We keep getting tenders from city building departments and transport authorities. They want a walk-behind vacuum manipulator for replacing big panes in stations, schools and hospitals, often at night and among the public. It has to take an 800 kg pane off a rack or trestles, drive it to the opening and line it up with one operator. I want the full 800 kg out to 1.5 m ahead of the front axle, 400 kg at 2.5 m, and the pane's centre up to 4.3 m. The operator must hold a pane plumb at any height, turn it right round in its own plane, swing it a quarter turn to either side, and nudge it 40 mm each way. Full-weight panes are at least 2 x 1.4 m. Small ones go down to 1.4 x 0.9 m and 400 kg.

It must get through a 1.4 m gap and weigh under 2.6 t, so it can ride on a trailer. It should do 3.5 km/h, climb a 10% ramp empty, and stand safely on paving that falls 3° sideways. No fumes and no trailing cable: 15 panes a shift, each carried about 50 m, then recharge overnight from an ordinary socket. It works in the rain. The tenders call for EN 13155 for building sites, so no single failure may drop the glass, and the pane must come down if the power dies.

We'd build about 150 a year. The lowest compliant bid wins, so aim for a works cost under €22,000. We're a steel fabrication and machining shop. There's no money for casting patterns or press tools, one small mould at the very most, and buyers expect spares they can get anywhere for ten years.

# The design

**Keeping 800 kg on its wheels**

The operator drives with the pane on, so the machine must be stable on its wheels alone. I rate it slightly beyond the brief: 800 kg at 1.7 m ahead of the front axle and 400 kg at 2.77 m. The first case gives the larger payload moment, 800 × 1.7 = 1.36 t·m.

Legs reaching forward would carry that, but they would foot into the rack or the wall just where the pane has to go, and they cannot be down while driving. I use ballast at the rear: 22 steel plates of 34.6 kg, 761 kg in all, centred about 1.7 m behind the axle. That gives 1.29 t·m, nearly balancing the pane, and chassis and batteries supply the margin. I estimate that it tips at 1,190 kg at 1.7 m and at 590 kg at 2.77 m, so the rating is two thirds of tipping.

Four hand-run stabilizers, two a side, swing out to feet about 1.2 m from the centreline. They share load with the tyres on soft or uneven ground. Hydraulic legs would be quicker, but the cost aim rules them out.

**A boom that closes up short**

A telescopic boom pivots on a rear mast at 1,370 mm height. It needs 1.6 m of extension. Two sections would do that with one cylinder, but the closed boom would be about 0.8 m longer, and a level 800 kg pane could never come nearer than about 2 m. Three sections with two 800 mm strokes put the cup face between 1.17 and 2.77 m ahead of the axle.

A folded high-strength boom would be lighter, but stock S355 box section is cheaper at 150 a year. The sizes 190.5 × 152.4 × 7.94, 152.4 × 114.3 × 7.94 and 114.3 × 76.2 × 9.53 leave 11.1 mm a side at every joint. A 9.53 mm acetal pad and a 0.91 mm shim fill that, with about 0.7 mm of play. Most pads sit in pairs near the corners, so they take twist as well as bending.

The inner tube is worst off fully out at about 42°, where the pane is at 1.7 m. At the mouth pads the pane gives 7.85 kN × 1.78 m = 14 kN·m and the head about 3.5 more. On a section modulus of 87 cm³ that is 200 MPa.

One 100 mm lift cylinder pushes 141 kN at 18 MPa. Its lever is 0.47 m with the boom level, giving 66 kN·m. The pane asks 7.85 × 3.53 = 28 kN·m and boom and head about 12. At the ends of travel the lever shrinks, but 53 kN·m remains at −25° and 47 at +60°. Each 50 mm telescope cylinder gives 35 kN.

The mast sides run forward under the hood as a spine. A folded web between them closes it to a box with the floor, which carries the boom's twist to the axle.

**Four small movements at the head**

Tilt comes from an 80/45 cylinder working a rocker and two curved links. Raising a pane makes it pull: 3,436 mm² × 18 MPa = 62 kN. At +30° from the boom that leaves 6.9 kN·m, against 7.85 × 0.66 = 5.2 for the pane and about 1.1 for the head. This is the thinnest margin among the cylinders.

For the quarter turn I could slew the whole boom, but then a pane that was 1.5 m ahead would hang 3.3 m out to the side and tip the machine. Swinging only the head puts the pane 0.51 m off centre, inside the tyres. It turns by hand, which saves a drive. A 25 mm bolt locks it every 45°. At 4.6 kN·m on a 110 mm radius the bolt sees 42 kN in double shear, or 43 MPa. A solenoid blocker frees the bolt only when the head is near plumb, so the weight of a full pane turns it with about 0.2 kN·m at most as the bolt comes out.

Side shift runs on two 40 mm rods 160 mm apart. The overhang of pane and frame loads each rod with about 14 kN, so sliding friction is near 3 kN; the screw jack gives 8. Rotation uses a 100:1 worm gearbox and a 17-tooth pinion on a 120-tooth slewing ring. A full pane gripped 100 mm off centre asks 785 N·m plus the ring's friction, so the drive turns it only by going above its rated 800 N·m toward its peak of 1,200. Both drives lock themselves, so neither needs a brake.

**Holding the glass**

Eight 310 mm cups seal on about 290 mm. At −60 kPa and a friction of 0.5 they hold 0.066 m² × 60 kPa × 8 × 0.5 = 16 kN, twice the pane's weight. Rain can halve that friction, so the grip must be measured on wet glass and cup area added until it holds double there too. They hang alternately on two circuits, each with its own pump, reserve tank and valve, fed ahead of the main fuse. One circuit alone holds double only up to 50 kg for each open cup, which is 400 kg on all eight. Above that, four 10 kN ratchet straps from eyes on the frame are the second holding device. There are no check valves at the cups, so a cut tube vents a whole circuit, and the other circuit or the straps must then hold the pane.

A cock on each cup shuts off the bare ones. All eight cups need 1,690 × 1,210 mm of glass, the inner four 1,210 × 800 mm.

**Power, driving and cables**

Two 12 V 150 Ah lead-acid batteries cost less than lithium, and here their weight is no loss. A full set of cylinder strokes takes about 10 L, one minute at 155 A. Driving 100 m takes 1.5 minutes at 115 A. Fifteen panes use about 82 Ah, plus the vacuum pumps. An 18 A charger under the hood restores that overnight.

The bought transaxle peaks at 850 N·m on 400 mm tyres, or 4.25 kN of pull. An empty 2.3 t machine on a 10% ramp asks about 2.7 kN with rolling drag. A close pair of rear wheels steers ±80° from a tiller.

Most hoses up the boom loop behind its pivot, then run through a duct and a cable chain. From there the vacuum tubes and motor leads go on to the head as a coil on a rod.

**Making and keeping it**

Structures are laser-cut plate and sawn box section in S355, welded in jigs, with the main bores finished after welding. Pins are hardened 42CrMo4, mostly in replaceable composite bushes. The cup seal has the only mould. Valves, gear motors, wheels and bearings are catalogue items; the cylinders have standard bores, with mountings made to order.

Assembly goes from the chassis up: axle, steering, hydraulics, batteries, stabilizers, ballast, cabinets, boom, head and frame. The hood closes last on four screws, so most of what lies under it stays easy to reach.

**Against the brief**

- 800 kg at 1.5 m and 400 kg at 2.5 m: covered by the rating; tipping to be tested.
- Rack and trestles, one operator: reach met, as with the boom level the head can face straight down, its cups 0.79 m above the floor. Whether one person can strap a full pane is to be tested.
- Height: met, 4.79 m to the pane's centre.
- Plumb at any height: met straight ahead, where the boom's −25° to +60° asks +25° to −60° of a tilt that runs from +30° to −100°. Missed when swung, where I expect a full pane to lean up to 4° with no axis to trim it. A hinge and self-locking jack ahead of the swing pin must give over 7°, 3 of them for the paving, as the longer, heavier head will lean further; it also means sizing the tilt cylinder and the ballast afresh.
- Full rotation: met, as the slewing ring has no stop and the vacuum passes through a rotary union. Nudge: met straight ahead, 50 mm each way; with the head swung square, the telescopes move the pane along the opening instead.
- Quarter turn: met only low down. With the head swung the boom stops at 15°, about 2.3 m to a full pane's centre, and tilt and shift are barred. Going higher needs a wider stance, so I ask the buyer: must panes above 2.3 m ever be set from the side?
- Pane sizes: met for the sizes named with the cups as drawn; the inner four must still fit on 1,400 × 900 mm once their area grows. A pane between them that covers only the inner four cups is limited to 400 kg.
- 1.4 m gap: met, 1,265 mm over the wheel bolts, with the cup frame's long side upright.
- Mass: to be weighed. I estimate 2,050 kg as drawn, and a full tally may come nearer 2,300; the hinge, added cups, thicker spine and new ballast must then stay within the 300 kg left.
- Speed: met, 4 km/h. Ramp: pull met at peak torque; grip to be tested.
- 3° side fall: missed with the head swung, as the spine then bears 262 MPa where 230 is allowed. Tipping is to be tested: I expect about 6° at worst, with a full pane flat overhead.
- No fumes or trailing cable: met, by battery. Shift and recharge: to be tested.
- Rain: missed by the grip. At half the friction the cups hold 8 kN, about a full pane's weight and not double; how much area to add waits on the measurement on wet glass. The housing is to be tested: the hood laps the side plates, the doors seal on foam and every floor bay drains.
- EN 13155: missed on wet glass without straps. At half the friction one circuit alone holds 4 kN, barely the weight of the 400 kg that eight cups may carry unstrapped, until the cup area is added. The rest is to be tested, with straps above 50 kg for each open cup. On the smallest panes the two end eyes lie beyond the glass, so a second pair on the ties 185 mm from the middle takes their straps, as that glass reaches 450 mm. Strapping those panes is unproven: whether a strap's hooks and ratchet fit in the 265 mm between is still to be checked. The load-limit software is still to be written.
- Lowering without power: to be tested, by hand pump and push pins on the valves.
- Night work among the public: not shown. Noise must be measured, and a work light isn't in the model yet.
- Tooling: met, with one small mould.
- Spares: partly met. Most bought parts are standard, but the cylinders' mountings are made to order and the cup seals and the control board are our own, so we must stock all three for ten years.
- Works cost: not costed. Bought parts and shop hours at 150 a year must be added up against the €22,000 before release. Stock tube, lead-acid batteries, hand-run stabilizers and the hand swing serve it.

The chassis needs strain gauges first. With the head swung on a 3° slope I estimate 262 MPa, and over 300 in the corner of the spine web's seam, which is close to yield. The spine needs thicker plate, worked out with the longer head so that both stay under 345 / 1.5 = 230 MPa, as S355 over 16 mm thick yields at 345; it adds weight.

I have yet to put the hinge, the resized tilt cylinder and ballast, the cup area, the thicker spine and the work light into the model below, and each of them holds up its release.

design.py (build123d, millimetres) builds the pieces and their assembly, and ends with product, the parts list, where each made piece names the folder of its shop programs. Its other words: bodies: what moves as one, the first standing still; joins: how the copies of a body hold; joints: a tree, each at 0 in the pose drawn; stops: copies that meet at the end of a range; loops: pins that close a linkage; couples: gears, screws, belts and cables; rolls: how it runs on the floor; springs: their two ends; cables: drawn only; order: each copy with the way it comes from, and how far; show: about six seconds of the product at work; along: threaded on before the wire is fixed; slings: cloth or cord fast to two bodies; carries: the load of its use; yearly: how many are made in a year; spec: the ratings, loads, sizes and flows of such a product; drives: what moves each axis; tools: tool points with their payload. Part 1 of 6:

FILE: design.py
"""Walk-behind glazing robot, 800 kg class: battery chassis, three-section boom, eight vacuum cups."""
import math
from collections import defaultdict
from functools import cache

from build123d import *


def polar(radius, degrees, centre=(0, 0)):
    return centre[0] + radius * math.cos(math.radians(degrees)), centre[1] + radius * math.sin(math.radians(degrees))


def ring_of(count, radius, first=0, centre=(0, 0)):
    return [polar(radius, first + 360 * k / count, centre) for k in range(count)]


def grid(xs, ys):
    return [(x, y) for x in xs for y in ys]


def tan(degrees):
    return math.tan(math.radians(degrees))


# x runs forward from the front axle, y to the far side, z up from the floor.
# Stock plate and the shop's small bar
T2, T3, T5, T6, T8, T10, T13, T16, T19, T25 = 1.9, 3.04, 4.76, 6.35, 7.94, 9.53, 12.7, 15.88, 19.05, 25.4
BAR = 15.875
CLEAR = {3: 3.4, 4: 4.5, 6: 6.6, 8: 9, 10: 11, 12: 13.5, 16: 17.5}  # clearance holes, ISO 273
WIDE_M6 = 7  # its coarse series, where a cover meets a weldment
CLINCH_HOLE = {4: 5.4, 6: 8.7}  # self-clinching nuts
GROMMET_HOLE = 50
G14, G14_PITCH = 13.16, 1.337  # pipe thread G1/4

# Pivot pins: a head with a flat against a keeper screw, and a cap at the other end
PIN_PLAY = 0.05  # f7 in a composite bush
PIN_HEAD = {30: 40, 40: 60, 50: 60}
PIN_FLAT = 4  # taken off the head
PIN_HEAD_T = 8
PIN_TAP_DEPTH = 18
KEEPER = {d: head / 2 - PIN_FLAT + 6.7 for d, head in PIN_HEAD.items()}  # from the pin's axis to its M8 keeper screw
SEAM = 0.3  # a cut hole is so much larger than what is welded into it
BUSH_OD = {30: 34, 40: 44, 50: 55}  # wrapped bushes, ISO 3547
BUSH_GRIP = 0.06  # over their H7 seats
BUSH_L = {30: 30, 40: 40, 50: 40}
END_PLAY = 0.5  # each side of a boss
POST_L, POST_THREAD = 90, 14  # stop posts, and the depth of the M6 thread in a tapped post

UP, DOWN, AHEAD, BACK, FAR, NEAR = (0, 0, 1), (0, 0, -1), (1, 0, 0), (-1, 0, 0), (0, 1, 0), (0, -1, 0)
SIDES = {-1: "near", 1: "far"}
FOOT = (Align.CENTER, Align.CENTER, Align.MIN)
CUT = Mode.SUBTRACT

# Chassis
HALF = 405  # over the side plates
INSIDE = HALF - T8
FLOOR_Z = 152
DECK = FLOOR_Z + T8
NOSE_X, TAIL_X = -250, -1455
NOTCH = (-1382, 209)  # where the raked rear edge starts
SIDE_HOLES = [(-1295, 635), (-1225, 505)]  # two spare fixing holes
RAKE = 13
WELD_LAND = 12
BULKHEAD_H = 575  # along its rake
HOSES_AT, LOOM_AT = (98, 181), (150, 530)  # grommets in the bulkheads
INLET_HOLE, INLET_AT, INLET_SCREWS = 42, (270, 515), 36  # isolator and charging inlet
KEEL_Y, KEEL_BACK, KEEL_FRONT, KEEL_TOP = 290, -620, 80, 400
KEEL_SHOULDER = -75  # the keels keep their height as far as the axle seats
FRONT_X, FRONT_TOP, FRONT_CORNER = -262, 430, 378
MOTOR_HOLE_AT = (-40, 365)
RIB_X = -541  # the cross rib behind the stabilizers
SPINE_TOP = 320  # the mast's sides run on to that rib as a spine, which bears 23 kN m at the lift cylinder's foot
SPINE_KNEE_X, SPINE_KNEE_R = -1285, 80  # where the spine sweeps up into the mast
SPINE_RAMP_X, SPINE_RAMP, SPINE_BEND = -1120, 45, 20  # where its web turns down under that foot, how steeply, and the inside radius
DRAIN_D, DRAINS = 16, [*grid((-1335,), (-88, 0, 88)), (-600, 0), *grid((-565,), (-200, 200)), *grid((-285,), (-348, -260, 260, 348))]  # every bay of the floor drains
CHARGER_SHELF = (-580, -295)  # on the far outer rib, open at both ends
CHARGER_AT, CHARGER_SCREWS, EARTH_AT = (-414, 348), grid((-102, 102), (0,)), (-560, 383)
AXLE_Z, AXLE_PAD = 200, 55  # the axle's pads stand so far above its middle
SEAT_Z = AXLE_Z + AXLE_PAD
SEAT_Y, SEAT_SIZE = KEEL_Y + T10 / 2, (150, 116)
SEAT_BOLTS = grid((-52, 52), (-38, 38))

# Mast
PIVOT = (-1825, 1370)
MAST_GAP, MAST_DEPTH, MAST_LEAN, MAST_ROUND = 51, 200, 8, 92  # half the gap between its sides
MAST_Y = MAST_GAP + T16
MAST_CORNERS = (65, 10)  # front and rear, above the pivot
MAST_TAIL_X, MAST_TAIL_Z, MAST_SHOULDER = -2055, (388, 527), 735
MAST_BOSS = 82.55
WEB_L, WEB_INSET, WEB_TOPS = 815, 6, (44, 16)
LIFT_FOOT = (-1260, 250)
LIFT_FOOT_PIN = (40, 2 * MAST_Y)
STEER_X = -1970
TAIL_PLATE = ((-95, 106), (-73, 73))  # about the steering axis
RAIL, RAIL_X, RAIL_Z = 38, (-1880, -1520), (870, 1080)  # cabinet rails
RAIL_SCREWS = (RAIL_X[0] + 20, RAIL_X[1] - 20)

# Hood and axle cover
HOOD_TOP, HOOD_KNEE, HOOD_RADIUS, HOOD_SLOPE = 780, -668, 1680, 32
HOOD_FRONT, HOOD_SKIRT, HOOD_BACK, HOOD_BACK_Z = -245, 435, -1513, 735
HOOD_SLOT, HOOD_SLOT_X = 150, -1195
HOOD_BEND = 3
BEVEL_W, BEVEL_FALL, BEVEL_RADIUS = 70, 24, 1750  # the sloping band along each side
BEVEL_WAY = Vector(0, BEVEL_W, -BEVEL_FALL).normalized()
HOOD_Y = HALF + T2  # inside its lips, which lap over the side plates and bear on them by a pad at each screw
CROWN_Y = HOOD_Y - BEVEL_W
LIP_Z, LIP_KNEE, LIP_RADIUS, LIP_SLOPE = 732, -703, 1800, 33  # the lips' arched lower edge
HOOD_SCREW_RISE, HOOD_SCREW_X = 10, (-1115, -297)
HOOD_PAD_D = 18
HANDLE, HANDLE_Y, HANDLE_Z = (120, 40, 12), 200, 478  # centres, height and thickness of the two on its skirt
COVER_X, COVER_TOP, COVER_SIDE, COVER_FRONT = (-256, 110), 420, 138, 220
COVER_SCREWS = [(-200, 345), (30, 300)]

# Ballast: plates on two rods in a box on each side
BOX_TOP, BOX_STEP, BOX_BOTTOM, BOX_STEP_X = 594, 384, 214, -1750
BALLAST_RODS, ROD_D = [(-2010, 489), (-1694, 489)], 38.1
BALLAST_PLATES, BALLAST_HOLE = 11, 41  # they hang on the rods
BALLAST_Y = HALF - T3 - BALLAST_PLATES * T25
ROD_L = HALF - T3 - 4 - MAST_GAP  # short of the stack, so that the bolts clamp it
SPACER_D, SPACER_WALL = 44.45, 3
M16_DEPTH = 32

# Stabilizers: two arms on each side
# The feet are run down by hand and share the load with the tyres: 5 kN a foot, half of what an arm bears.
ARM, ARM_WALL, ARM_ROUND, ARM_Z, ARM_TAIL = 63.5, 9.53, 12.7, 200, 30
ARM_END_X, FOOT_X = -1227, -1195
ARMS = {"inner": ((-445, 459), 90), "outer": ((-360, 535), 120)}  # pivot and swing
ARM_PIN = (30, ARM + 2 * END_PLAY + 2 * T13)
ARM_SLEEVE, ARM_SLEEVE_HOLE, WELD_BEVEL = 41.275, 41.5, 3
LOCK_R, LOCK_D, LOCK_HOLE, LOCK_L = 45, 12, 13, 100
LOCK_GRIP = (70, 42)  # length and height of the pin's T handle
LANYARD_AT, LANYARD_D = (-340, 440), 1.5  # one screw holds the lanyards of both pins
BRACKET_X, BRACKET_TOP = (-535, -280), 262
BRACKET_Y = HALF + T10
SLEEVE_D, SLEEVE_HOLE = 31.75, 32
FOOT_NUT_L, FOOT_THREAD, FOOT_HEX = 76, 40, (26, 38)
FOOT_LIFT, FOOT_H, FOOT_D, HANDWHEEL_D, HANDWHEEL_HUB = 30, 310, 74, 74, 26  # the feet reach 40 under the wheels

# Drive axle and front wheels, 4.00-8
TYRE_D, TYRE_W, RIM_D, TREAD_BLOCKS, TREAD_DEPTH = 400, 105, 236, 30, 7
WHEEL_Y, HUB_L, HUB_D = (442, 557), 115, 74
SHAFT_D, SHAFT_SHOULDER = 45, WHEEL_Y[0] - HUB_L / 2
SHAFT_END = WHEEL_Y[1] + HUB_L / 2 - 2
WHEEL_KEY, WHEEL_KEY_DEPTH = (14, 9, 56), 5.5  # DIN 6885
RIM_FACE, RIM_BOLTS = 26, ring_of(6, 74, 0)
DRIVE_MOTOR, DRIVE_MOTOR_D = (-128, 262), 150

# Steering, in two taper roller bearings 32010
HEAD_D, HEAD_Z, HEAD_L = 101.6, 365, 180
BEARING_BORE, BEARING_OD, BEARING_T, BEARING_CUP, BEARING_SHIM = 50, 80, 20, 15.5, 1
CUP_SEAT, CONE_SEAT = BEARING_OD - 0.04, BEARING_BORE + 0.02  # N7 and m5
SEAL_D, SEAL_W, SEAL_ROOM = 60, 8, 11
BEARING_SEAT = SEAL_ROOM + BEARING_T
CROWN_Z, FORK_GAP, FORK_HALF = 318, 83, 60  # half the gap between the legs
KINGPIN_L, KINGPIN_TOP_D = 288, 35
KINGPIN_KEY, KINGPIN_KEY_DEPTH, KINGPIN_KEY_Z = (10, 8, 50), 5, 570
HUB_Z = HEAD_Z + HEAD_L - SEAL_ROOM
TILLER_HUB_L = CROWN_Z + KINGPIN_L + BEARING_SHIM - HUB_Z
STEER, STEER_STOP_R, STEER_STOP_D, BASE_Z = 80, 78, 25.4, 586
REAR_D, REAR_W, REAR_RIM = 300, 75, 190
REAR_AXLE = (30, 2 * (FORK_GAP + T13))

# Tiller
HINGE, TILLER_X, TILLER_TOP = (-2042, 650), -2240, 1430  # set back, so that it steers clear of the boom's heel and its hoses
TILLER_D, TILLER_WALL, TILLER_LEAN, TILLER_BEND, TILLER_TAIL, TILLER_FOLD = 50.8, 3, 30, 150, 30, 60
LUG_GAP = POST_L / 2 - T13  # half the gap between the lugs
TILLER_SLEEVE_L = 2 * (LUG_GAP - END_PLAY)
GAS_AT, GAS_POST_HOLE = polar(215, 90 + TILLER_LEAN), 16  # the gas spring's post in the tube, from the hinge
GAS_OPEN, GAS_STROKE, GAS_BODY, GAS_END, GAS_EYE = 245, 80, 122, 20, 10
HEAD_SCREW = 30  # under the tube's top
GRIP_X, GRIP_Z, GRIP_HALF, GRIP_D = -18, (45, 198), 228, 28  # the handle loops, from the tube's top
BELLY, BELLY_SEAT, BELLY_ANGLE = (90, 52, 36), 26, 45  # the button stands on the head's end, and faces the driver with the tiller folded so far
FLAG, FLAG_R, FLAG_FOLD, TILLER_SWITCH_L = 24, 42, 38, 35  # a switch in the near lug sees a flag on the tube from 20 to 56 degrees, and only then does it drive
TILLER_SWITCH_AT = polar(FLAG_R, 90 + TILLER_LEAN + FLAG_FOLD)

# Under the hood
BATTERY, BATTERY_X, BATTERY_Y, BATTERY_POSTS = (483, 170, 240), -1068, 205, (200, 55)  # 12 V 150 Ah
BATTERY_REACH = BATTERY[0] / 2 + 12  # to the tie rods
BATTERY_ROD = 265
FUSE_X, FUSE_SCREWS = -90, grid((-58, 58), (0,))  # a holder on each clamp bar
BRANCH_STUDS, BRANCHES = 22, {"controls": -39, "head motors": -13, "vacuum": 13, "charger": 39}
TANK_D, TANK_WALL, TANK_Y, TANK_X, TANK_END, TANK_SCREWS = 76.2, 3, 348, (-1315, -655), 92, (-28, 28)
TANK_ENDS = (TANK_X[0] - T13 / 2, TANK_X[1] + T13 / 2)
DECK_UNITS = {  # middle, thread and screws of what stands on the floor
    "Power pack": ((-410, 0), 8, grid((-80, 80), (-25, 25))),
    "Contactor": ((-690, -215), 6, grid((-48, 48), (0,))),
    "Traction controller": ((-700, 228), 6, grid((-82, 82), (-42, 42))),
}
CHARGER_L = 180
EAR = 4  # the mounting ears of the bought units
TAG_T = 1.7
VALVE_X, VALVE_SHELF, VALVE_SCREWS = -700, (132, 344), grid((-48, 48), (-114, 114))  # the valve bank stands on the spine
VALVE_Y, VALVE_PORT_Z = (-81, -27, 27, 81), (30, 65)  # tilt, second telescope, lift, first telescope
INLET_Y, HAND_PUMP_Y = -136, 136  # its end sections

# Cabinets beside the mast: electrics on the near side, vacuum on the far side
CABINET_AT, CABINET_Y = (-1890, 815), MAST_Y + RAIL
CABINET = [(0, 0), (490, 0), (490, 400), (0, 315)]
CABINET_DEPTH, ROOF_SLOPE = 168, Vector(AHEAD).get_angle(Vector(CABINET[2]) - Vector(CABINET[3]))
CABINET_SCREWS = grid([x - CABINET_AT[0] for x in RAIL_SCREWS], [z - CABINET_AT[1] for z in RAIL_Z])
DOOR_POSTS = [(22, 22), (468, 22), (468, 372), (22, 296)]
GLAND_HOLE, GLAND_DEEP, GLAND_REAR, GLAND_UNDER = 40.5, 50, 150, 300
PANEL_HOLE, PANEL_DEEP, PANEL_ROWS = 22.3, 115, (90, 160, 235)
BUZZER_AT, HIGH_HOLE = (105, 40), (310, 100)  # in the front wall; the upper takes the aerial or the vacuum's buzzer
DOOR_RIM, DOOR_PLAY, GASKET, GASKET_GAP = 18, 1.5, (10, 5), 3.2  # the door laps over the walls, whose edges press its foam strip
HANDSET, HANDSET_AT = (90, 220, 40), (330, 180)  # it hangs on the far door
POCKET_X, POCKET_Y, POCKET_DEPTH = (40, 250), (40, 150), 104  # beside it a pocket holds the four straps
STRAP, STRAP_PITCH = (35, 90, 100), 50  # width, depth and height of one, folded
TRAP_X, TRAP_DEEP, TRAP_HOLE, TRAP_REACH = (105, 210), 110, 66, 42  # the traps' bowls hang under the far cabinet, in plain view
TRAP_HEAD, TRAP_BOWL, TRAP_NECK, TRAP_PORT = (98, 76, 30), (62, 105), (56, 10), 16  # the bowl screws into the head
BOARD, BOARD_T, BOARD_AT, BOARD_LIFT = (200, 110), 1.6, (185, 200), 10
BOARD_SCREWS = grid((5 - BOARD[0] / 2, 0, BOARD[0] / 2 - 5), (5 - BOARD[1] / 2, BOARD[1] / 2 - 5))
CABINET_UNITS = {  # piece, middle and the reach of its two M4 screws
    -1: [("Radio receiver", (385, 205), 66), ("Motor driver", (102, 70), 50), ("Motor driver", (215, 70), 50), ("Fuse block", (350, 115), 50)],
    1: [("Vacuum pump", (345, 115), 95), ("Vacuum pump", (345, 205), 95), ("Vacuum valve", (180, 115), 44), ("Vacuum valve", (180, 205), 44), ("Vacuum switch", (150, 302), 38), ("Vacuum switch", (250, 302), 38),
        ("Fuse block", (400, 38), 50), ("Vacuum alarm", (385, 315), 50)],
}

# Boom. In its own frame x runs along it from the pivot and z stands up from the pivot.
BOOM_ANGLE, BOOM_RANGE = 49, (-25, 60)
# With 800 kg, fully out at 49 degrees, the middle tube bears 150 MPa and the inner 190.
BOOM_Z, TUBE_ROUND, STROKE = 196, 12.7, 800
BASE_TUBE, BASE_X = (152.4, 190.5, 7.94), (-90, 1615)  # width, height, wall; stock that nests and bears the load
MIDDLE_TUBE, MIDDLE_X = (114.3, 152.4, 7.94), (720, 2620)
INNER_TUBE, INNER_X = (76.2, 114.3, 9.53), (1560, 3590)
BASE_Y, BASE_TOP = BASE_TUBE[0] / 2, BOOM_Z + BASE_TUBE[1] / 2
THRUST_T, THRUST_PLAY = 2, 0.35  # bronze washers at the pivot and the swing
MAST_BOSS_L = BASE_TUBE[0] - 2 * (THRUST_T + THRUST_PLAY)
PIVOT_PIN, CHEEK_ROUND, DOUBLER_D = (50, 2 * (BASE_Y + T16 + T13)), 100, 180
LUG_PIN, LUG_ROUND, LUG_X, LUG_TOP = (474, -30), 65, (290, 630), 165
LIFT_TOP_PIN = (40, 2 * (BASE_Y + T16))
LIFT_TOP = polar(LUG_PIN[1], BOOM_ANGLE + 90, polar(LUG_PIN[0], BOOM_ANGLE, PIVOT))
LIFT_BORE, LIFT_ROD, LIFT_OD, LIFT_CLOSED, LIFT_STROKE, LIFT_BARREL = 100, 56, 115, 900, 650, (85, 845)
LIFT_LENGTH = math.dist(LIFT_FOOT, LIFT_TOP)
EYE_AT, EYE_ROUND, EYE_HOLE, EYE_X = (393, 478), 52, 50, (268, 560)

# Collars and wear pads. The pads lie in pairs by the corners, so that they take twist, and the tubes' seams pass between those on the flanks.
BASE_COLLAR, MIDDLE_COLLAR = (1290, 1609), (2420, 2614)
COLLAR_TOP_W, COLLAR_Y, COLLAR_LAP = 125, MIDDLE_TUBE[0] / 2 + T10, 4  # the middle collar is a closed box
PAD_T, PAD_L, PAD_W, PAD_PITCH, PAD_SUNK = 9.53, 160, 25, 120, 3
SHIM_T, INSERT_D, INSERT_L = 0.91, 7, 7  # shims are chosen to leave 0.7 a side, and take up wear
SIDE_PAD, SIDE_PAD_X = (270, 120), 1450
SIDE_SCREWS = grid((-105, -35, 35, 105), (-32, 32))
PAD_SCREWS = ring_of(2, PAD_PITCH / 2)
BASE_PAD_X, MIDDLE_PAD_X, TAIL_PAD = 1530, 2535, 85

# Load-moment sensors: a switch that sees the middle collar come home, and a reel for the boom's length and angle
SENSOR_AT, SENSOR_SCREWS, SENSOR_GAP = (1575, -52), ring_of(2, 18), 2.5
SENSOR_NOSE = (BASE_TUBE[1] - MIDDLE_TUBE[1]) / 2 + T6 - T10 - SENSOR_GAP  # its face stands so far inside its seat
REEL, REEL_AT, REEL_REACH, WIRE_POST_X, WIRE_Y = (84, 70, 48), (1150, BOOM_Z + 72), 50, 3470, 102  # on the far flank

# Telescope cylinders, bore 50, pinned at both ends so that the pads alone guide the sections
RAM_BORE, RAM_OD, RAM_L = 50, 60, 900  # length behind the head
RAM_1_ROD, RAM_1_X, RAM_1_Y, RAM_1_TAIL = 35, 1665, 125, 55  # the first lies on the far flank, between spherical eyes
RAM_EYE, RAM_EYE_W, RAM_NECK, EAR_FOOT, SADDLE = 73, 22, 45, 96, (140, 160)
RAM_PIN = (30, RAM_EYE_W + 2 * END_PLAY + 2 * T13)
RAM_1_FOOT = RAM_1_X - RAM_L - RAM_1_TAIL
RAM_2_ROD, RAM_2_X, RAM_2_Z = 30, 2564, 340  # the second hangs in trunnions at its head
RAM_2_END, RAM_2_BLOCK, RAM_2_EYE = 3490, 40, (50, 104)  # its rod's cross tube floats along a pin in the boom's tip

# Hose duct, cable chain and the guides that keep the hoses out of the tiller's sweep
DUCT_X, DUCT_Z, DUCT_Y, DUCT_POST_Z = (235, 1265), (166, 266), 160, 245
DUCT_POSTS = [DUCT_X[0] + 55 + 230 * k for k in range(5)]
CHAIN_Y, CHAIN_W, CHAIN_H, CHAIN_WALL, CHAIN_PITCH = -124, 62, 54, 5, 55
CHAIN_START, CHAIN_LOOP_X, CHAIN_R, CHAIN_END = 1250, 1005, 80, 2495
CHAIN_SCREWS = (18, 48)  # from each end
SHELF_Z = BOOM_Z + MIDDLE_TUBE[1] / 2 + T6
HOSE_HOLE, HOSE_EYE, HOSE_Y = 64, 40, 134
MAST_GUIDE, MAST_GUIDE_FOOT = (-1935, 1170), (50, 100)
CHEEK_RUN, CHEEK_GUIDE, CHEEK_GUIDE_FOOT = ((-35, 320), (175, 189)), 0.65, (-44, 4)  # where the hoses cross the cheek, and how far along that the guide stands

# Tilt linkage
WRIST, TRUNNION, ROCKER, KNEE = (3935, 80), (3424, 455), (3710, 170), (3612, 437)
TILT_POSE, TILT_RANGE = 12, (-100, 30)  # from the boom's line
HORN, HORN_ANGLE = 150, 100  # the links' pin on the knuckle
HORN_AT = polar(HORN, HORN_ANGLE, WRIST)
LINK_CROWN, LINK_W, LINK_T = (3800, 390), 72, T19
TIP_GAP, TIP_X = 60, 3436  # half the gap between the tip plates
TIP_WEB_X, TIP_WEB_Z, TIP_END_Z = 3444, (62, 305), (131, 261)
KNUCKLE_Y = TIP_GAP - 1 - T16
LINK_Y = KNUCKLE_Y - 1 - LINK_T
WRIST_PIN, ROCKER_PIN = (40, 2 * (TIP_GAP + T13)), (30, 2 * (TIP_GAP + T13))
KNEE_PIN, HORN_PIN = (30, 2 * (LINK_Y + LINK_T)), (30, 2 * (KNUCKLE_Y + T16))
SMALL_BOSS, WRIST_BOSS, WRIST_BOSS_L, HORN_BOSS_L = 47.625, 63.5, 2 * (TIP_GAP - END_PLAY), 2 * (KNUCKLE_Y - END_PLAY)
TILT_BORE, TILT_ROD, TILT_OD, TILT_L, TILT_CLOSED, TILT_STROKE = 80, 45, 95, 450, 140, 360
TILT_LENGTH = math.dist(TRUNNION, KNEE)
TRUNNION_D, TRUNNION_FLANGE, TRUNNION_L, TRUNNION_BOLTS = 35, 82, 40, ring_of(4, 30, 45)

# Head. In its own frame x points at the pane, and z is upright when the pane is.
HEAD_DROP = 25  # its axis lies so far under the wrist pin
SWING_X, SWING, YOKE_GAP, YOKE_ROUND, YOKE_HALF, YOKE_FRONT = 150, 90, 76, 55, 60, 368  # half the gap between the yoke's plates
YOKE_T = T19  # its plates
YOKE_TOP = YOKE_GAP + YOKE_T
SWING_PIN, SWING_BOSS_L = (50, 2 * YOKE_TOP), 2 * (YOKE_GAP - THRUST_T - THRUST_PLAY)
# The swing's locking bolt is in double shear: 4.6 kN m, the most that 800 kg can ask, puts 42 kN on it.
SECTOR_R, INDEX_R, INDEX_D, INDEX_STEP = 138, 110, 25, 45
SWING_STOP_R, SWING_STOP_D = 151, 22.225  # the end stop is a post in double shear: 31 kN puts 40 MPa on it
INDEX_HOLE, PLUNGER_TRAVEL, PLUNGER_H, PLUNGER_SCREWS = INDEX_D + 0.5, 32, 75, grid((0,), (-32, 32))
SECTOR_Z = YOKE_GAP - 1 - T13
TAB_Z = SECTOR_Z - 1.5 - T13
NOSE_R, NOSE_W, SWING_SWITCH_R, SWING_SWITCH_L = 100, 16, 88, 50  # a switch sees the knuckle's nose while the head is not swung
BOLT_TIP, BOLT_GAP, SWITCH_TAB_Z = TAB_Z - 3, 1.5, 14  # a second one sees the bolt's tip only when it has gone through the lock tab
NECK_D, NECK_Z = 14, (PLUNGER_H + 5, PLUNGER_H + 17)  # a solenoid's pin lies in the bolt's neck, and lets it go only while the head is plumb
BLOCKER_D, BLOCKER_STROKE, BLOCKER_REACH, BLOCKER_SCREWS = 10, 8, 34, grid((-26, 26), (0,))
BLOCKER_X, BLOCKER_Z = SWING_X + INDEX_R - NECK_D / 2 - 1 - BLOCKER_REACH, YOKE_TOP + NECK_Z[0] + BLOCKER_D / 2 + 0.5
PLUMB_X, PLUMB_H, PLUMB_SCREWS = 290, 32, grid((0,), (-38, 38))  # the plumb switch hangs under the yoke
GUIDE_X, GUIDE_Z, GUIDE_BOSS, GUIDE_ROUND, EAR_Y = 406, 80, 57.15, 37, 117  # shift rods
SHIFT = 52  # to the steel stops; the jack's limit switches open at 50
GUIDE_BOSS_L, GUIDE_ROD = 2 * (EAR_Y - SHIFT), (40, 2 * (EAR_Y + T16))
CHEEK_Y, CHEEK_X, WAIST = 44, 315, (424, 34)  # the union and its tubes pass in front of the cheeks' waist
JACK_AT, JACK_Z, JACK_BOLTS, JACK_LUG_Y = (325, -75), 146, grid((-24, 24), (-46, 46)), 75
CARRIAGE_X, CARRIAGE_R, CARRIAGE_CHIN = 461, 204, 80
SEAT_DEPTH, SEAT_PLAY = 2.5, 0.1  # the ring's seats and pilots are milled after welding
RING_X = CARRIAGE_X + T19 - SEAT_DEPTH
MODULE, RING_TEETH, PINION_TEETH, BACKLASH = 3, 120, 17, 0.15
RING_H, RING_STEP, RING_BORE, RING_RACE, TOOTH_W = 50, 6, 170, 262, 35
INNER_BOLTS, OUTER_BOLTS = ring_of(8, 102.5, 22.5), ring_of(8, 155, 22.5)
RING_RIM = MODULE * (RING_TEETH - 5)
CARRIAGE_SEAT, FRAME_SEAT = (RING_BORE - SEAT_PLAY, RING_RACE + 12), (RING_RACE - 6, RING_RIM + SEAT_PLAY)
PINION_DROP = MODULE * (RING_TEETH + PINION_TEETH) / 2
GUARD_H, GUARD_INSET = 41, 8
GEARBOX_W, GEARBOX_HUB, GEARBOX_CENTRES, GEARBOX_BOLTS = 103, 112, 63, ring_of(4, 47.5, 45)  # worm gearbox size 63
GEARBOX_PILOT, PILOT_DEPTH, PINION_HOLE = 80, 3.5, 50
PINION_SHAFT, PINION_COLLAR, PINION_KEY, PINION_KEY_DEPTH = 25, 35, (8, 7, 50), 4  # DIN 6885
UNION_SCREWS, UNION_HOLE, UNION_TAIL = ring_of(4, 53, 45), 52, 28
ROTOR_HOLE, DRIVE_PIN = 56, (0, 37)  # the union's rotor floats, and a screw's tip in its fork takes it round

# Cup frame
FRAME_X = RING_X + RING_H - SEAT_DEPTH
FRAME_PLATE = (464, 440)
RAIL_Y, RAIL_HALF, RAIL_FRAME_WALL, RAIL_ROUND = 200, 725, 4.76, 9.52
TIE, TIE_WALL, TIE_ROUND, TIE_Z = 50.8, 3, 6, (185, 490, 690)
CUP_Y, CUP_Z, STUB_END = 450, (-690, -245, 245, 690), 610
TUBES_X = FRAME_X + T16 + ARM / 2  # the middle of rails, ties and stubs
STEM_D, STEM_L, STEM_SLEEVE_L, CUP_TRAVEL = 16, 70, 60, 10
CUP_X = TUBES_X + STEM_L - STEM_SLEEVE_L / 2  # the disc's boss
CUP_D, DISC_D, DISC_T, DISC_BOSS, DISC_SHOWN, CUP_LIP, CUP_PORT = 310, 250, 14, (24, 20), 180, 12, 62
CHANNELS, CHANNEL_W = 12, 4  # across the ribs and the land that the glass seats on, so that the vacuum reaches the lip
CUP_SKIN, CUP_LAND, PORT_OPENING = 2, 5, 18  # rubber over the disc's face
CUP_RIBS, CUP_RIB_W = (20, 48, 78), 6  # as high as the land: the glass spans 34 at most, and a 4 mm leaf bears 3 MPa at -85 kPa
COCK_L, COCK_THREAD, COCK_BORE, COCK_AF, COCK_BALL, COCK_STEM, COCK_H, COCK_REACH, COCK_SEAL = 42, 9, 8, 20, 11.2, 5, 27, 24, 1.5  # mini ball valve G1/4 and its copper ring
STRAP_EYE, STRAP_EYE_HOLE, STRAP_EYE_RISE, STRAP_EYE_ROUND = 38, 16, 14, 17  # on the pane's side of the frame, one at the middle of each edge and two nearer in for small panes
SPRING_D, SPRING_WIRE, SPRING_COILS, SPRING_FREE = 30, 2.5, 3, 40
SPRING_L = CUP_TRAVEL + DISC_BOSS[1]
MANIFOLD_Y, MANIFOLD_SCREWS = 85, grid((0,), (-25, 25))

# Hoses and cables: diameters, and the pitch of the three by three bundle. The oil hoses are SAE 100R17 DN6, 210 bar, least bend radius 50.
OIL, AIR, POWER, LEAD, WIRE, LANE, OIL_BEND = 12, 8, 12, 8, 5, 13.5, 52
BUNDLE_Y, BUNDLE_Z, DUCT_LANE_Z = HOSES_AT[0] + LANE / 2, 330, CHEEK_RUN[1][1]
COIL_X, COIL_AT, COIL_R, COIL_PITCH, COIL_TURNS = 2690, (-122, 134), 26, 96, 11  # the five lines close up to 436, of the 458 that their rod leaves them
COIL_ROD, COIL_EYE_X, COIL_EYE_HOLE = (2570, 3868), 2604, 20  # the rod that they lie on

CLAMP_WASHER = 60
ELBOW_MOUTH = (23.5, 0, 15.5)
TILT_PORTS, TILT_PORT_Z = [(-232, 14), (-300, -14)], 118
VALVE_GRIP = 47  # holding valves are flanged to pads on their cylinders
RAM_PAD, RAM_PAD_SCREWS = Pos(0, RAM_OD / 2 + 2, 115 - RAM_L) * Rot(-90, 0, 0), grid((-17, 17), (-60, 60))
TILT_PAD, TILT_PAD_SCREWS = Pos(-293, 0, 50), grid((-31, 31), (-22, 22))
BOARD_PLUGS = {"supply": (80, -44), "valves": (30, -46), "contactor": (-20, -46), "traction": (-70, -46), "drivers": (-90, -26), "key": (-90, -8), "stop": (-90, 10), "charger": (-90, 28),
               "radio": (-74, 46), "release": (-52, 46), "vacuum": (-23, 46), "tiller": (19, 46), "reel": (41, 46), "pressure": (58, 46), "boom": (74, 46),
               "head": (91, 24), "buzzer": (91, 2)}  # middles of the board's terminal blocks
CROSSING_Z, TIE_COIL_Z, TIE_COIL_Y = (48, 60), 630, 140  # where the inner and outer cups' hoses cross the rails, and the coils along the end ties


def contour(*corners):
    """A face with straight sides; a third number is the radius at that corner."""
    with BuildSketch() as sketch:
        Polygon(*[corner[:2] for corner in corners], align=None)
        for x, y, *radius in corners:
            if radius:
                fillet(sketch.vertices().sort_by_distance((x, y, 0))[0], radius[0])
    return sketch.sketch


def oblong(x, y, radius=0):
    corners = [(x[0], y[0]), (x[1], y[0]), (x[1], y[1]), (x[0], y[1])]
    return contour(*[(*corner, radius) if radius else corner for corner in corners])


def wrap(*circles):
    """A face drawn taut, anticlockwise, round circles (x, y, r): r = 0 is a corner, a negative r a hollow."""
    pairs = list(zip(circles, circles[1:] + circles[:1]))
    leave = [math.degrees(math.atan2(b[1] - a[1], b[0] - a[0]) - math.acos((a[2] - b[2]) / math.dist(a[:2], b[:2]))) for a, b in pairs]
    with BuildSketch() as sketch:
        with BuildLine():
            for k, (a, b) in enumerate(pairs):
                if a[2]:
                    swept = (leave[k] - leave[k - 1]) % 360 - 360 * (a[2] < 0)
                    ThreePointArc(*[polar(a[2], leave[k - 1] + swept * share, a) for share in (0, 0.5, 1)])
                Line(polar(a[2], leave[k], a), polar(b[2], leave[k], b))
        make_face()
    return sketch.sketch


def shifted(points, by, closed=False):
    """The line that runs beside these points, so far to their left."""
    line = [Vector(*point[:2]) for point in points]
    ways = [(b - a).normalized() for a, b in zip(line, line[1:] + line[:closed])]
    ways = [ways[-1], *ways] if closed else [ways[0], *ways, ways[-1]]
    moved = [p + Vector(-(a + b).Y, (a + b).X) * (by / (1 + a.dot(b))) for p, a, b in zip(line, ways, ways[1:])]
    return [(p.X, p.Y) for p in moved]


def bent(thickness, *points):
    """Section of a sheet that turns left at every point; the points lie outside, a third number is the inside radius."""
    outside = [(x, y, *[r + thickness for r in radius]) for x, y, *radius in points]
    inside = [(*new, *old[2:]) for new, old in zip(shifted(points, thickness), points)]
    return contour(*outside, *inside[::-1])


def at(point, axis=UP, x_dir=None):
    """A place with its z along the axis."""
    return Plane(point, x_dir=x_dir or (FAR if abs(Vector(axis).X) > 0.9 else AHEAD), z_dir=axis).location


def upright(y, thickness, side=1):
    """Stands a plate that is drawn in x and z, from y outward on that side."""
    return at((0, y + thickness if side > 0 else -y, 0), NEAR)


def outward(side, x, y, z):
    """A place on that side with its z pointing outward and its y up."""
    return at((x, side * y, z), (0, side, 0), (-side, 0, 0))


def spot(place, *point):
    return (place * Pos(*point)).position


def way(place, direction):
    return spot(place, *direction) - place.position


def listed(vector):
    return [round(value, 4) for value in Vector(vector)]


# Features, added to the part that is being built
def block(x, y, z, radius=0, mode=Mode.ADD):
    extrude(Pos(0, 0, z[0]) * oblong(x, y, radius), z[1] - z[0], mode=mode)


def barrel(d, start, end, mode=Mode.ADD):
    axis = Vector(end) - Vector(start)
    with Locations(Plane(start, z_dir=axis)):
        Cylinder(d / 2, axis.length, align=FOOT, mode=mode)


def holes(d, points):
    with Locations(*points):
        Hole(d / 2)


def countersinks(d, points, top, sunk=0):
    with Locations(*[(x, y, top) for x, y in points]):
        CounterSinkHole(CLEAR[d] / 2, 1.12 * d + sunk, counter_sink_angle=90)


def blind(d, depth, point, axis, pitch):
    """A tapped hole from that point along the axis, with the tap drill's run-on and point."""
    core, drilled = (d - pitch) / 2, depth + 3 * pitch
    section = contour((0, 0), (d / 2, 0), (d / 2, depth), (core, depth), (core, drilled), (0, drilled + core / tan(59)))
    revolve(Plane(point, z_dir=axis).location * (Plane.XZ * section), Axis(point, axis), mode=CUT)


def turned(*profile, mode=Mode.ADD):
    revolve(Plane.XZ * contour(*profile), Axis.Z, mode=mode)


def hexagon(across, z, mode=Mode.ADD, centre=(0, 0)):
    extrude(Pos(0, 0, z[0]) * contour(*ring_of(6, across / math.sqrt(3), 0, centre)), z[1] - z[0], mode=mode)


def box_tube(width, height, wall, radius, x):
    for size, mode in ((0, Mode.ADD), (wall, CUT)):
        section = oblong((size - width / 2, width / 2 - size), (size - height / 2, height / 2 - size), radius - size)
        extrude(Plane.YZ.offset(x[0]) * section, x[1] - x[0], mode=mode)


def tray(outline, walls, thickness, radius, relief=0):
    """A floor with a wall of that height bent up along each side; the outline runs anticlockwise outside the walls."""
    knee = radius + thickness
    floor = shifted(outline, knee, closed=True)
    extrude(contour(*floor), thickness)
    for k, (a, b, height) in enumerate(zip(floor, floor[1:] + floor[:1], walls)):
        along, length = (Vector(*a) - Vector(*b)).normalized(), math.dist(a, b)
        edge = Plane(b, x_dir=(-along.Y, along.X, 0), z_dir=along)
        if height:
            extrude(edge.offset(relief) * bent(thickness, (-1, 0), (knee, 0, radius), (knee, height)), length - 2 * relief)
            before, after = ((radius - 1) * bool(walls[n % len(walls)]) for n in (k + 1, k - 1))
            extrude(edge.offset(-before) * oblong((radius, knee), (knee + thickness, height)), before + length + after)


def teeth(module, count, backlash, first=0):
    """Outline of a spur gear, 20 degrees, with a tooth at the angle first."""
    pitch, tip, root = module * count / 2, module * (count / 2 + 1), module * (count / 2 - 1.25)
    base = pitch * math.cos(math.radians(20))

    def half(radius):
        roll = math.acos(min(base / radius, 1))
        return math.degrees((math.pi * module - 2 * backlash) / (4 * pitch) + tan(20) - math.radians(20) - math.tan(roll) + roll)

    start = max(base, root)
    with BuildLine() as tooth:
        for hand in (-1, 1):
            ThreePointArc(*[polar(r, hand * half(r)) for r in (start, (start + tip) / 2, tip)])
            if start > root:
                Line(*[polar(r, hand * half(start)) for r in (root, start)])
        RadiusArc(polar(tip, half(tip)), polar(tip, -half(tip)), tip)
        RadiusArc(polar(root, 360 / count - half(start)), polar(root, half(start)), root)
    face = Face(Wire([edge.rotate(Axis.Z, first + 360 * k / count) for k in range(count) for edge in tooth.edges()]))
    return face if face.normal_at().Z > 0 else -face


# Standard parts
def shank(d, length):
    turned((0, 0), (0, -length), (d / 2 - 0.6, -length), (d / 2, 0.6 - length), (d / 2, 0))


@cache
def make_cap_screw(d, length):
    head, key = {4: (7, 3), 6: (10, 5), 8: (13, 6), 10: (16, 8), 12: (18, 10)}[d]
    with BuildPart() as screw:
        shank(d, length)
        turned((0, 0), (head / 2, 0), (head / 2, 0.9 * d), (head / 2 - 0.1 * d, d), (0, d))
        hexagon(key, (0.45 * d, d), CUT)
    return screw.part


@cache
def make_hex_bolt(d, length):
    across, high = {6: (10, 4), 8: (13, 5.3), 10: (16, 6.4), 12: (18, 7.5), 16: (24, 10)}[d]
    with BuildPart() as bolt:
        hexagon(across, (0, high))
        turned((0, 0), (across, 0), (across / 2, high), (0, high), mode=Mode.INTERSECT)
        shank(d, length)
    return bolt.part


@cache
def make_button_screw(d, length):
    head, high, key = {3: (5.7, 1.65, 2), 6: (10.5, 3.3, 4), 8: (14, 4.4, 5)}[d]
    with BuildPart() as screw:
        shank(d, length)
        turned((0, 0), (head / 2, 0), (head / 2, 0.2 * high), (0.4 * head, 0.7 * high), (0.25 * head, high), (0, high))
        hexagon(key, (0.35 * high, high), CUT)
    return screw.part


@cache
def make_countersunk_screw(d, length):
    with BuildPart() as screw:
        shank(d, length)
        turned((0, 0), (0, -0.62 * d), (d / 2, -0.62 * d), (1.12 * d, 0))
        hexagon({6: 4, 8: 5}[d], (-0.44 * d, 0), CUT)
    return screw.part


@cache
def make_nut(d, across, flats, high):
    with BuildPart() as nut:
        hexagon(across, (0, flats))
        Cylinder(0.47 * across, high, align=FOOT)
        Hole(d / 2)
    return nut.part


@cache
def make_clinch_nut(d, across, high):
    with BuildPart() as nut:
        turned((d / 2, -0.9), (CLINCH_HOLE[d] / 2, -0.9), (CLINCH_HOLE[d] / 2, 0), (across / 2, 0), (across / 2, high), (d / 2, high))
    return nut.part


@cache
def make_ring(bore, outside, z):
    with BuildPart() as ring:
        turned((bore / 2, z[0]), (outside / 2, z[0]), (outside / 2, z[1]), (bore / 2, z[1]))
    return ring.part


@cache
def make_grommet(hole):
    """The panel reaches up from z = 0."""
    r, low, high = hole / 2, -2.5, T6 + 2.5
    with BuildPart() as grommet:
        turned((r - 5, low, 2), (r + 4, low, 1), (r + 4, 0), (r, 0), (r, T6), (r + 4, T6), (r + 4, high, 1), (r - 5, high, 2))
    return grommet.part


@cache
def make_shoulder_screw(d, length, tip, neck, head, key):
    """The shoulder stands on z = 0; tip, neck and head are each a diameter and a length."""
    top, edge = length + head[1], 0.04 * head[0]
    with BuildPart() as screw:
        turned((0, -tip[1]), (tip[0] / 2 - 0.6, -tip[1]), (tip[0] / 2, 0.6 - tip[1]), (tip[0] / 2, -neck[1]), (neck[0] / 2, -neck[1]), (neck[0] / 2, 0), (0.47 * d, 0), (d / 2, 0.03 * d), (d / 2, length - 2),
               (0.47 * d, length - 2), (0.47 * d, length), (head[0] / 2, length), (head[0] / 2, top - edge), (head[0] / 2 - edge, top), (0, top))
        hexagon(key, (top - 0.6 * head[1], top), CUT)
    return screw.part


@cache
def make_bush(d, length):
    outer = (BUSH_OD[d] + BUSH_GRIP) / 2
    with BuildPart() as bush:
        turned((d / 2, 0), (outer - 0.4, 0), (outer, 1), (outer, length - 1), (outer - 0.4, length), (d / 2, length))
    return bush.part


@cache
def make_key(width, height, length):
    with BuildPart() as key:
        with BuildSketch():
            SlotOverall(length, width)
        extrude(amount=height)
    return key.part


def keyseat(key, place):
    with Locations(place):
        add(make_key(*key), mode=CUT)


@cache
def make_elbow():
    with BuildPart() as elbow:
        hexagon(16, (0, 5.5))
        barrel(G14, (0, 0, -7), (0, 0, 0))
        barrel(15, (0, 0, 5.5), (0, 0, 23))
        barrel(14, (0, 0, ELBOW_MOUTH[2]), ELBOW_MOUTH)
        barrel(5.6, (0, 0, -7), (0, 0, 19), CUT)
        barrel(5, (0, 0, ELBOW_MOUTH[2]), ELBOW_MOUTH, CUT)
    return elbow.part


# Pins, caps, bosses and posts
def make_pin(d, length, flat=True):
    """Along z from its tapped end; the head stands beyond the length."""
    r, head = (d - PIN_PLAY) / 2, PIN_HEAD[d] / 2
    with BuildPart() as pin:
        turned((0, 0), (r - 1, 0), (r, 1), (r, length), (head, length), (head, length + PIN_HEAD_T - 1), (head - 1, length + PIN_HEAD_T), (0, length + PIN_HEAD_T))
        blind(8, PIN_TAP_DEPTH, (0, 0, 0), UP, 1.25)
        if flat:
            block((head - PIN_FLAT, head), (-head, head), (length, length + PIN_HEAD_T), mode=CUT)
    return pin.part


@cache
def make_small_pin_cap():
    return make_pin_cap(PIN_HEAD[30])


@cache
def make_large_pin_cap():
    return make_pin_cap(PIN_HEAD[40])


def make_pin_cap(d):
    with BuildPart() as cap:
        Cylinder(d / 2, T8, align=FOOT)
        countersinks(8, [(0, 0)], T8)
    return cap.part


@cache
def make_clamp_washer():
    with BuildPart() as washer:
        Cylinder(CLAMP_WASHER / 2, T8, align=FOOT)
        Hole(CLEAR[16] / 2)
    return washer.part


def make_boss(outside, bore, length):
    """Along z from 0, with a lead-in at each end of the bore."""
    with BuildPart() as boss:
        turned((bore / 2 + 0.6, 0), (outside / 2, 0), (outside / 2, length), (bore / 2 + 0.6, length), (bore / 2, length - 0.6), (bore / 2, 0.6))
    return boss.part


@cache
def make_stop_post():
    return make_plain_post(BAR)


@cache
def make_steering_stop():
    return make_plain_post(STEER_STOP_D)


def make_plain_post(d, length=POST_L):
    with BuildPart() as post:
        Cylinder(d / 2, length, align=FOOT)
    return post.part


# Chassis
def rake_x(z):
    return NOTCH[0] - (z - NOTCH[1]) * tan(RAKE)


def mast_x(z, side):
    """The mast's front (1) or rear (-1) edge at that height."""
    return PIVOT[0] + (PIVOT[1] - z) * tan(MAST_LEAN) + side * MAST_DEPTH / 2 / polar(1, MAST_LEAN)[0]


def hood_arch(drop=0, back=HOOD_BACK, front=HOOD_FRONT):
    """Front end, knee and rear end of the hood's top line, so much lower."""
    top = HOOD_TOP - drop
    return [(front, top - (front - HOOD_KNEE) * tan(HOOD_SLOPE)), (HOOD_KNEE, top), (back, top)]


def hood_screws():
    start, radius = LIP_KNEE - LIP_RADIUS * tan(LIP_SLOPE / 2), LIP_RADIUS + HOOD_SCREW_RISE
    return [(x, LIP_Z - LIP_RADIUS + math.sqrt(radius**2 - max(x - start, 0) ** 2)) for x in HOOD_SCREW_X]


@cache
def make_floor():
    with BuildPart() as floor:
        block((TAIL_X, NOSE_X), (-INSIDE, INSIDE), (0, T8))
        holes(WIDE_M6, grid(TANK_ENDS, [side * TANK_Y + y for side in SIDES for y in TANK_SCREWS]))
        holes(DRAIN_D, DRAINS)
        for centre, d, screws in DECK_UNITS.values():
            holes(d, [(centre[0] + x, centre[1] + y) for x, y in screws])
    return floor.part


@cache
def make_side_plate():
    """Its top edge runs on under the hood's lip, and carries the hood by its bevel."""
    _, knee, (_, top) = shifted(hood_arch(BEVEL_FALL * (HALF - CROWN_Y) / BEVEL_W), T2 / BEVEL_WAY.Y)
    nose_z = top - (NOSE_X - knee[0]) * tan(HOOD_SLOPE)
    with BuildPart() as plate:
        extrude(contour((TAIL_X, FLOOR_Z), (NOSE_X, FLOOR_Z), (NOSE_X, nose_z), (*knee, HOOD_RADIUS + 20), (rake_x(top), top, 5), (*NOTCH, 4), (TAIL_X, NOTCH[1], 4)), T8)
        holes(6, hood_screws())
        holes(WIDE_M6, SIDE_HOLES)
    return plate.part


@cache
def make_bulkhead():
    with BuildPart() as plate:
        block((MAST_Y, INSIDE), (0, BULKHEAD_H), (0, T6))
        holes(GROMMET_HOLE, [HOSES_AT, LOOM_AT])
        holes(INLET_HOLE, [INLET_AT])
        holes(6, ring_of(2, INLET_SCREWS, 0, INLET_AT))
    return plate.part


@cache
def make_middle_bulkhead():
    """It joins the two bulkheads through the mast, so that they bear as one beam"""
    with BuildPart() as plate:
        block((-MAST_GAP, MAST_GAP), (0, BULKHEAD_H), (0, T6))
    return plate.part


@cache
def make_keel():
    seat = SEAT_Z + T16
    with BuildPart() as keel:
        extrude(contour((KEEL_BACK, DECK), (NOSE_X, DECK), (-110, seat, 40), (KEEL_FRONT, seat), (KEEL_FRONT, 310, 10), (KEEL_SHOULDER, KEEL_TOP, 40), (-330, KEEL_TOP, 40), (KEEL_BACK, 260, 20)), T10)
        holes(6, COVER_SCREWS)
    return keel.part


@cache
def make_middle_rib():
    shoulder, end = 2 * MAST_Y, BRACKET_TOP + WELD_LAND
    with BuildPart() as rib:
        extrude(contour((-KEEL_Y, DECK), (KEEL_Y, DECK), (KEEL_Y, end), (shoulder, SPINE_TOP + WELD_LAND, 40), (-shoulder, SPINE_TOP + WELD_LAND, 40), (-KEEL_Y, end)), T10)
    return rib.part


@cache
def make_valve_shelf():
    with BuildPart() as shelf:
        with BuildSketch():
            RectangleRounded(*VALVE_SHELF, 10)
        extrude(amount=T8)
        holes(8, VALVE_SCREWS)
    return shelf.part


@cache
def make_outer_rib():
    with BuildPart() as rib:
        block((0, INSIDE - KEEL_Y - T10), (DECK, BRACKET_TOP), (0, T10))
    return rib.part

@cache
def make_charger_shelf():
    with BuildPart() as shelf:
        block(CHARGER_SHELF, (KEEL_Y + T10, INSIDE), (0, T6))
        holes(6, [EARTH_AT, *[(CHARGER_AT[0] + x, CHARGER_AT[1] + y) for x, y in CHARGER_SCREWS]])
    return shelf.part


@cache
def make_front_plate():
    shoulder = INSIDE - 20
    with BuildPart() as plate:
        extrude(contour((-INSIDE, DECK), (INSIDE, DECK), (INSIDE, FRONT_CORNER), (shoulder, FRONT_CORNER, 4), (shoulder, FRONT_TOP, 4), (-shoulder, FRONT_TOP, 4), (-shoulder, FRONT_CORNER, 4), (-INSIDE, FRONT_CORNER)), T6)
        for side in SIDES:
            block((side * SEAT_Y - (T10 + SEAM) / 2, side * SEAT_Y + (T10 + SEAM) / 2), (0, KEEL_TOP + SEAM), (0, T6), mode=CUT)
        holes(GROMMET_HOLE, [MOTOR_HOLE_AT])
    return plate.part


@cache
def make_axle_seat():
    with BuildPart() as seat:
        with BuildSketch():
            RectangleRounded(*SEAT_SIZE, 10)
        extrude(amount=T16)
        holes(CLEAR[12], SEAT_BOLTS)
    return seat.part


@cache
def make_mast_side():
    front, rear = (PIVOT[1] + z for z in MAST_CORNERS)
    low, high = MAST_TAIL_Z
    with BuildPart() as plate:
        extrude(wrap((TAIL_X, DECK, 0), (RIB_X, DECK, 0), (RIB_X, SPINE_TOP, 0), (SPINE_KNEE_X, SPINE_TOP + SPINE_KNEE_R, -SPINE_KNEE_R),
                     (TAIL_X - 5, MAST_SHOULDER - 20, 20), (mast_x(MAST_SHOULDER + 30, 1) + 30, MAST_SHOULDER + 30, -30), (mast_x(front, 1), front, 0), (*PIVOT, MAST_ROUND),
                     (mast_x(rear, -1), rear, 0), (mast_x(high + 30, -1) - 30, high + 30, -30), (MAST_TAIL_X, high, 0), (MAST_TAIL_X, low, 0), (BOX_STEP_X - 20, low - 60, -60)), T16)
        holes(MAST_BOSS + SEAM, [PIVOT])
        holes(ROD_D + SEAM, BALLAST_RODS)
        holes(LIFT_FOOT_PIN[0], [LIFT_FOOT])
        holes(8, [polar(KEEPER[40], 0, LIFT_FOOT)])
    return plate.part


@cache
def make_mast_web():
    with BuildPart() as web:
        block((-MAST_GAP, MAST_GAP), (-WEB_L, 0), (0, T10))
    return web.part


@cache
def make_spine_web():
    """With the floor it closes the spine to a box, which carries the boom's roll moment to the axle"""
    top, toe = SPINE_TOP - WEB_INSET, DECK + polar(T8, SPINE_RAMP)[0]
    with BuildPart() as web:
        extrude(bent(T8, (RIB_X, top), (SPINE_RAMP_X, top, SPINE_BEND), (SPINE_RAMP_X - (top - toe) / tan(SPINE_RAMP), toe)), 2 * MAST_GAP)
    return web.part


@cache
def make_mast_boss():
    return make_boss(MAST_BOSS, BUSH_OD[50], MAST_BOSS_L)


@cache
def make_tail_plate():
    with BuildPart() as plate:
        block(*TAIL_PLATE, (0, T13), 10)
        holes(HEAD_D + SEAM, [(0, 0)])
        holes(STEER_STOP_D + SEAM, [(STEER_STOP_R, 0)])
    return plate.part


@cache
def make_cabinet_rail():
    with BuildPart() as rail:
        block(RAIL_X, (0, RAIL), (0, T19))
        for x in RAIL_SCREWS:
            blind(8, 14, (x, RAIL, T19 / 2), NEAR, 1.25)
    return rail.part


# Hood and axle cover
def handle_place(side):
    return at((HOOD_FRONT, side * HANDLE_Y, HANDLE_Z), AHEAD)


@cache
def make_hood():
    """The crown. Its two folded ends are as wide as the whole hood, and close the bevels."""
    front, knee, back = hood_arch()
    with BuildPart() as hood:
        extrude(Plane.XZ * bent(T2, (HOOD_FRONT, HOOD_SKIRT), (*front, HOOD_BEND), (*knee, HOOD_RADIUS - T2), (*back, HOOD_BEND), (HOOD_BACK, HOOD_BACK_Z)), CROWN_Y, both=True)
        for x, low, high in ((HOOD_FRONT - T2, HOOD_SKIRT, front[1]), (HOOD_BACK, HOOD_BACK_Z, back[1])):
            shoulder, under = HOOD_BEND + T2 + 1, T2 + 0.6
            half = [(HOOD_Y, low), (HOOD_Y, high - BEVEL_FALL - under), (CROWN_Y + (shoulder - under) * BEVEL_W / BEVEL_FALL, high - shoulder)]
            extrude(Plane.YZ.offset(x) * contour(*half, *[(-y, z) for y, z in half[::-1]]), T2)
        block((HOOD_BACK - 50, HOOD_SLOT_X), (-HOOD_SLOT / 2, HOOD_SLOT / 2), (HOOD_BACK_Z, HOOD_TOP), 25, CUT)
        for side in SIDES:
            wall_holes(CLEAR[6], handle_place(side), ring_of(2, HANDLE[0] / 2), T2)
    return hood.part


@cache
def make_near_hood_bevel():
    return make_hood_bevel(-1)


@cache
def make_far_hood_bevel():
    return make_hood_bevel(1)


def make_hood_bevel(side):
    """Rolled about an axis that falls outward with it, and cut square to the sheet."""
    section = Plane((0, CROWN_Y, HOOD_TOP), x_dir=AHEAD, z_dir=-BEVEL_WAY)
    with BuildLine(section) as arch:
        FilletPolyline(*[(x, (z - HOOD_TOP) * BEVEL_WAY.Y) for x, z in hood_arch()], radius=BEVEL_RADIUS)
    between = Plane.XZ.offset(-HOOD_Y) * oblong((HOOD_BACK - 1, 0), (0, HOOD_TOP + 1))
    skin = Shell.extrude(arch.wire(), BEVEL_WAY * 3 * BEVEL_W) & extrude(between, BEVEL_W + T2 * BEVEL_WAY.Z, dir=NEAR)
    with BuildPart() as bevel:
        thicken(skin.faces(), T2, normal_override=DOWN)
        if side < 0:
            mirror(about=Plane.XZ, mode=Mode.REPLACE)
    return bevel.part


@cache
def make_hood_lip():
    front, knee, back = hood_arch(BEVEL_FALL)
    with BuildPart() as lip:
        extrude(contour(front, (*knee, HOOD_RADIUS), back, (HOOD_BACK, LIP_Z, 3), (LIP_KNEE, LIP_Z, LIP_RADIUS), (HOOD_FRONT, LIP_Z - (HOOD_FRONT - LIP_KNEE) * tan(LIP_SLOPE), 3)), T2)
        holes(WIDE_M6, hood_screws())
    return lip.part


@cache
def make_hood_pad():
    with BuildPart() as pad:
        Cylinder(HOOD_PAD_D / 2, T2, align=FOOT)
        Hole(CLEAR[8] / 2)
    return pad.part


@cache
def make_handle():
    half, high, d = HANDLE[0] / 2, HANDLE[1], HANDLE[2]
    with BuildPart() as handle:
        with BuildLine(Plane.XZ) as bow:
            FilletPolyline((-half, 0), (-half, high), (half, high), (half, 0), radius=18)
        with BuildSketch():
            with Locations((-half, 0)):
                Circle(d / 2)
        sweep(path=bow.line)
        for x in (-half, half):
            barrel(6, (x, 0, 0), (x, 0, 14), CUT)
    return handle.part


@cache
def make_axle_cover():
    """Upside down."""
    half, rear = KEEL_Y + T10 + T2, COVER_X[0] - T2
    with BuildPart() as cover:
        tray([(rear, -half), (COVER_X[1], -half), (COVER_X[1], half), (rear, half)], (COVER_SIDE, COVER_FRONT, COVER_SIDE, 0), T2, HOOD_BEND)
        for x, z in COVER_SCREWS:
            barrel(WIDE_M6, (x, -HALF, COVER_TOP - z), (x, HALF, COVER_TOP - z), CUT)
    return cover.part


# Ballast
def box_line():
    """Front, top and rear of the ballast box."""
    return [(rake_x(BOX_BOTTOM) - 1, BOX_BOTTOM), (rake_x(BOX_TOP) - 1, BOX_TOP, T3), (MAST_TAIL_X, BOX_TOP, T3), (MAST_TAIL_X, BOX_STEP)]


@cache
def make_ballast_plate():
    outline = shifted([*box_line(), (BOX_STEP_X, BOX_STEP), (BOX_STEP_X, BOX_BOTTOM)], T3 + 2, closed=True)
    with BuildPart() as plate:
        extrude(contour(*[(x, z, 12) for x, z in outline]), T25)
        holes(BALLAST_HOLE, [(x, z - (BALLAST_HOLE - ROD_D) / 2) for x, z in BALLAST_RODS])
    return plate.part


@cache
def make_ballast_box_face():
    with BuildPart() as face:
        extrude(contour(*[(x, z, *[r + T3 for r in radius]) for x, z, *radius in box_line()], (BOX_STEP_X, BOX_STEP, 3), (BOX_STEP_X, BOX_BOTTOM, 3)), T3)
        holes(CLEAR[16], BALLAST_RODS)
    return face.part


@cache
def make_ballast_box_wall():
    with BuildPart() as wall:
        extrude(bent(T3, *box_line()), BALLAST_PLATES * T25)
    return wall.part


@cache
def make_ballast_rod():
    with BuildPart() as rod:
        Cylinder(ROD_D / 2, ROD_L, align=FOOT)
        blind(16, M16_DEPTH, (0, 0, ROD_L), DOWN, 2)
    return rod.part


@cache
def make_ballast_spacer():
    with BuildPart() as spacer:
        Cylinder(SPACER_D / 2, BALLAST_Y - MAST_Y, align=FOOT)
        Hole(SPACER_D / 2 - SPACER_WALL)
    return spacer.part


# Stabilizers
def arm_posts():
    """One post stops the inner arm swung out and the outer arm folded; the other stops the outer arm swung out."""
    (inner, _), (outer, swing) = ARMS.values()
    beside = (ARM + BAR) / 2
    return [(inner[0] + beside, outer[1] - beside), polar(beside, 90 - swing, polar(40, 180 - swing, outer))]


@cache
def make_bracket_back():
    with BuildPart() as plate:
        block((BRACKET_X[0] - WELD_LAND, BRACKET_X[1] + WELD_LAND), (FLOOR_Z, BRACKET_TOP), (0, T10), 8)
    return plate.part


@cache
def make_bracket_plate():
    (inner, _), (outer, _) = ARMS.values()
    with BuildPart() as plate:
        extrude(wrap((BRACKET_X[0], BRACKET_Y, 0), (BRACKET_X[1], BRACKET_Y, 0), (*outer, BRACKET_X[1] - outer[0] - 2), (inner[0], outer[1] + 10, 45)), T13)
        holes(BAR + SEAM, arm_posts())
        holes(6, [LANYARD_AT])
        for pivot, swing in ARMS.values():
            holes(ARM_PIN[0], [pivot])
            holes(LOCK_HOLE, [polar(LOCK_R, 180 - angle, pivot) for angle in {0, 60, 90, swing}])
    return plate.part


@cache
def make_arm_rest():
    with BuildPart() as rest:
        block((-20, 20), (-20, 20), (0, T13), 3)
    return rest.part


@cache
def make_inner_arm():
    return make_arm(ARMS["inner"][0])


@cache
def make_outer_arm():
    return make_arm(ARMS["outer"][0])


def make_arm(pivot):
    with BuildPart() as arm:
        box_tube(ARM, ARM, ARM_WALL, ARM_ROUND, (ARM_END_X - pivot[0], ARM_TAIL))
        holes(ARM_SLEEVE_HOLE, [(0, 0)])
        holes(LOCK_HOLE, [(-LOCK_R, 0)])
        holes(SLEEVE_HOLE, [(FOOT_X - pivot[0], 0)])
    return arm.part
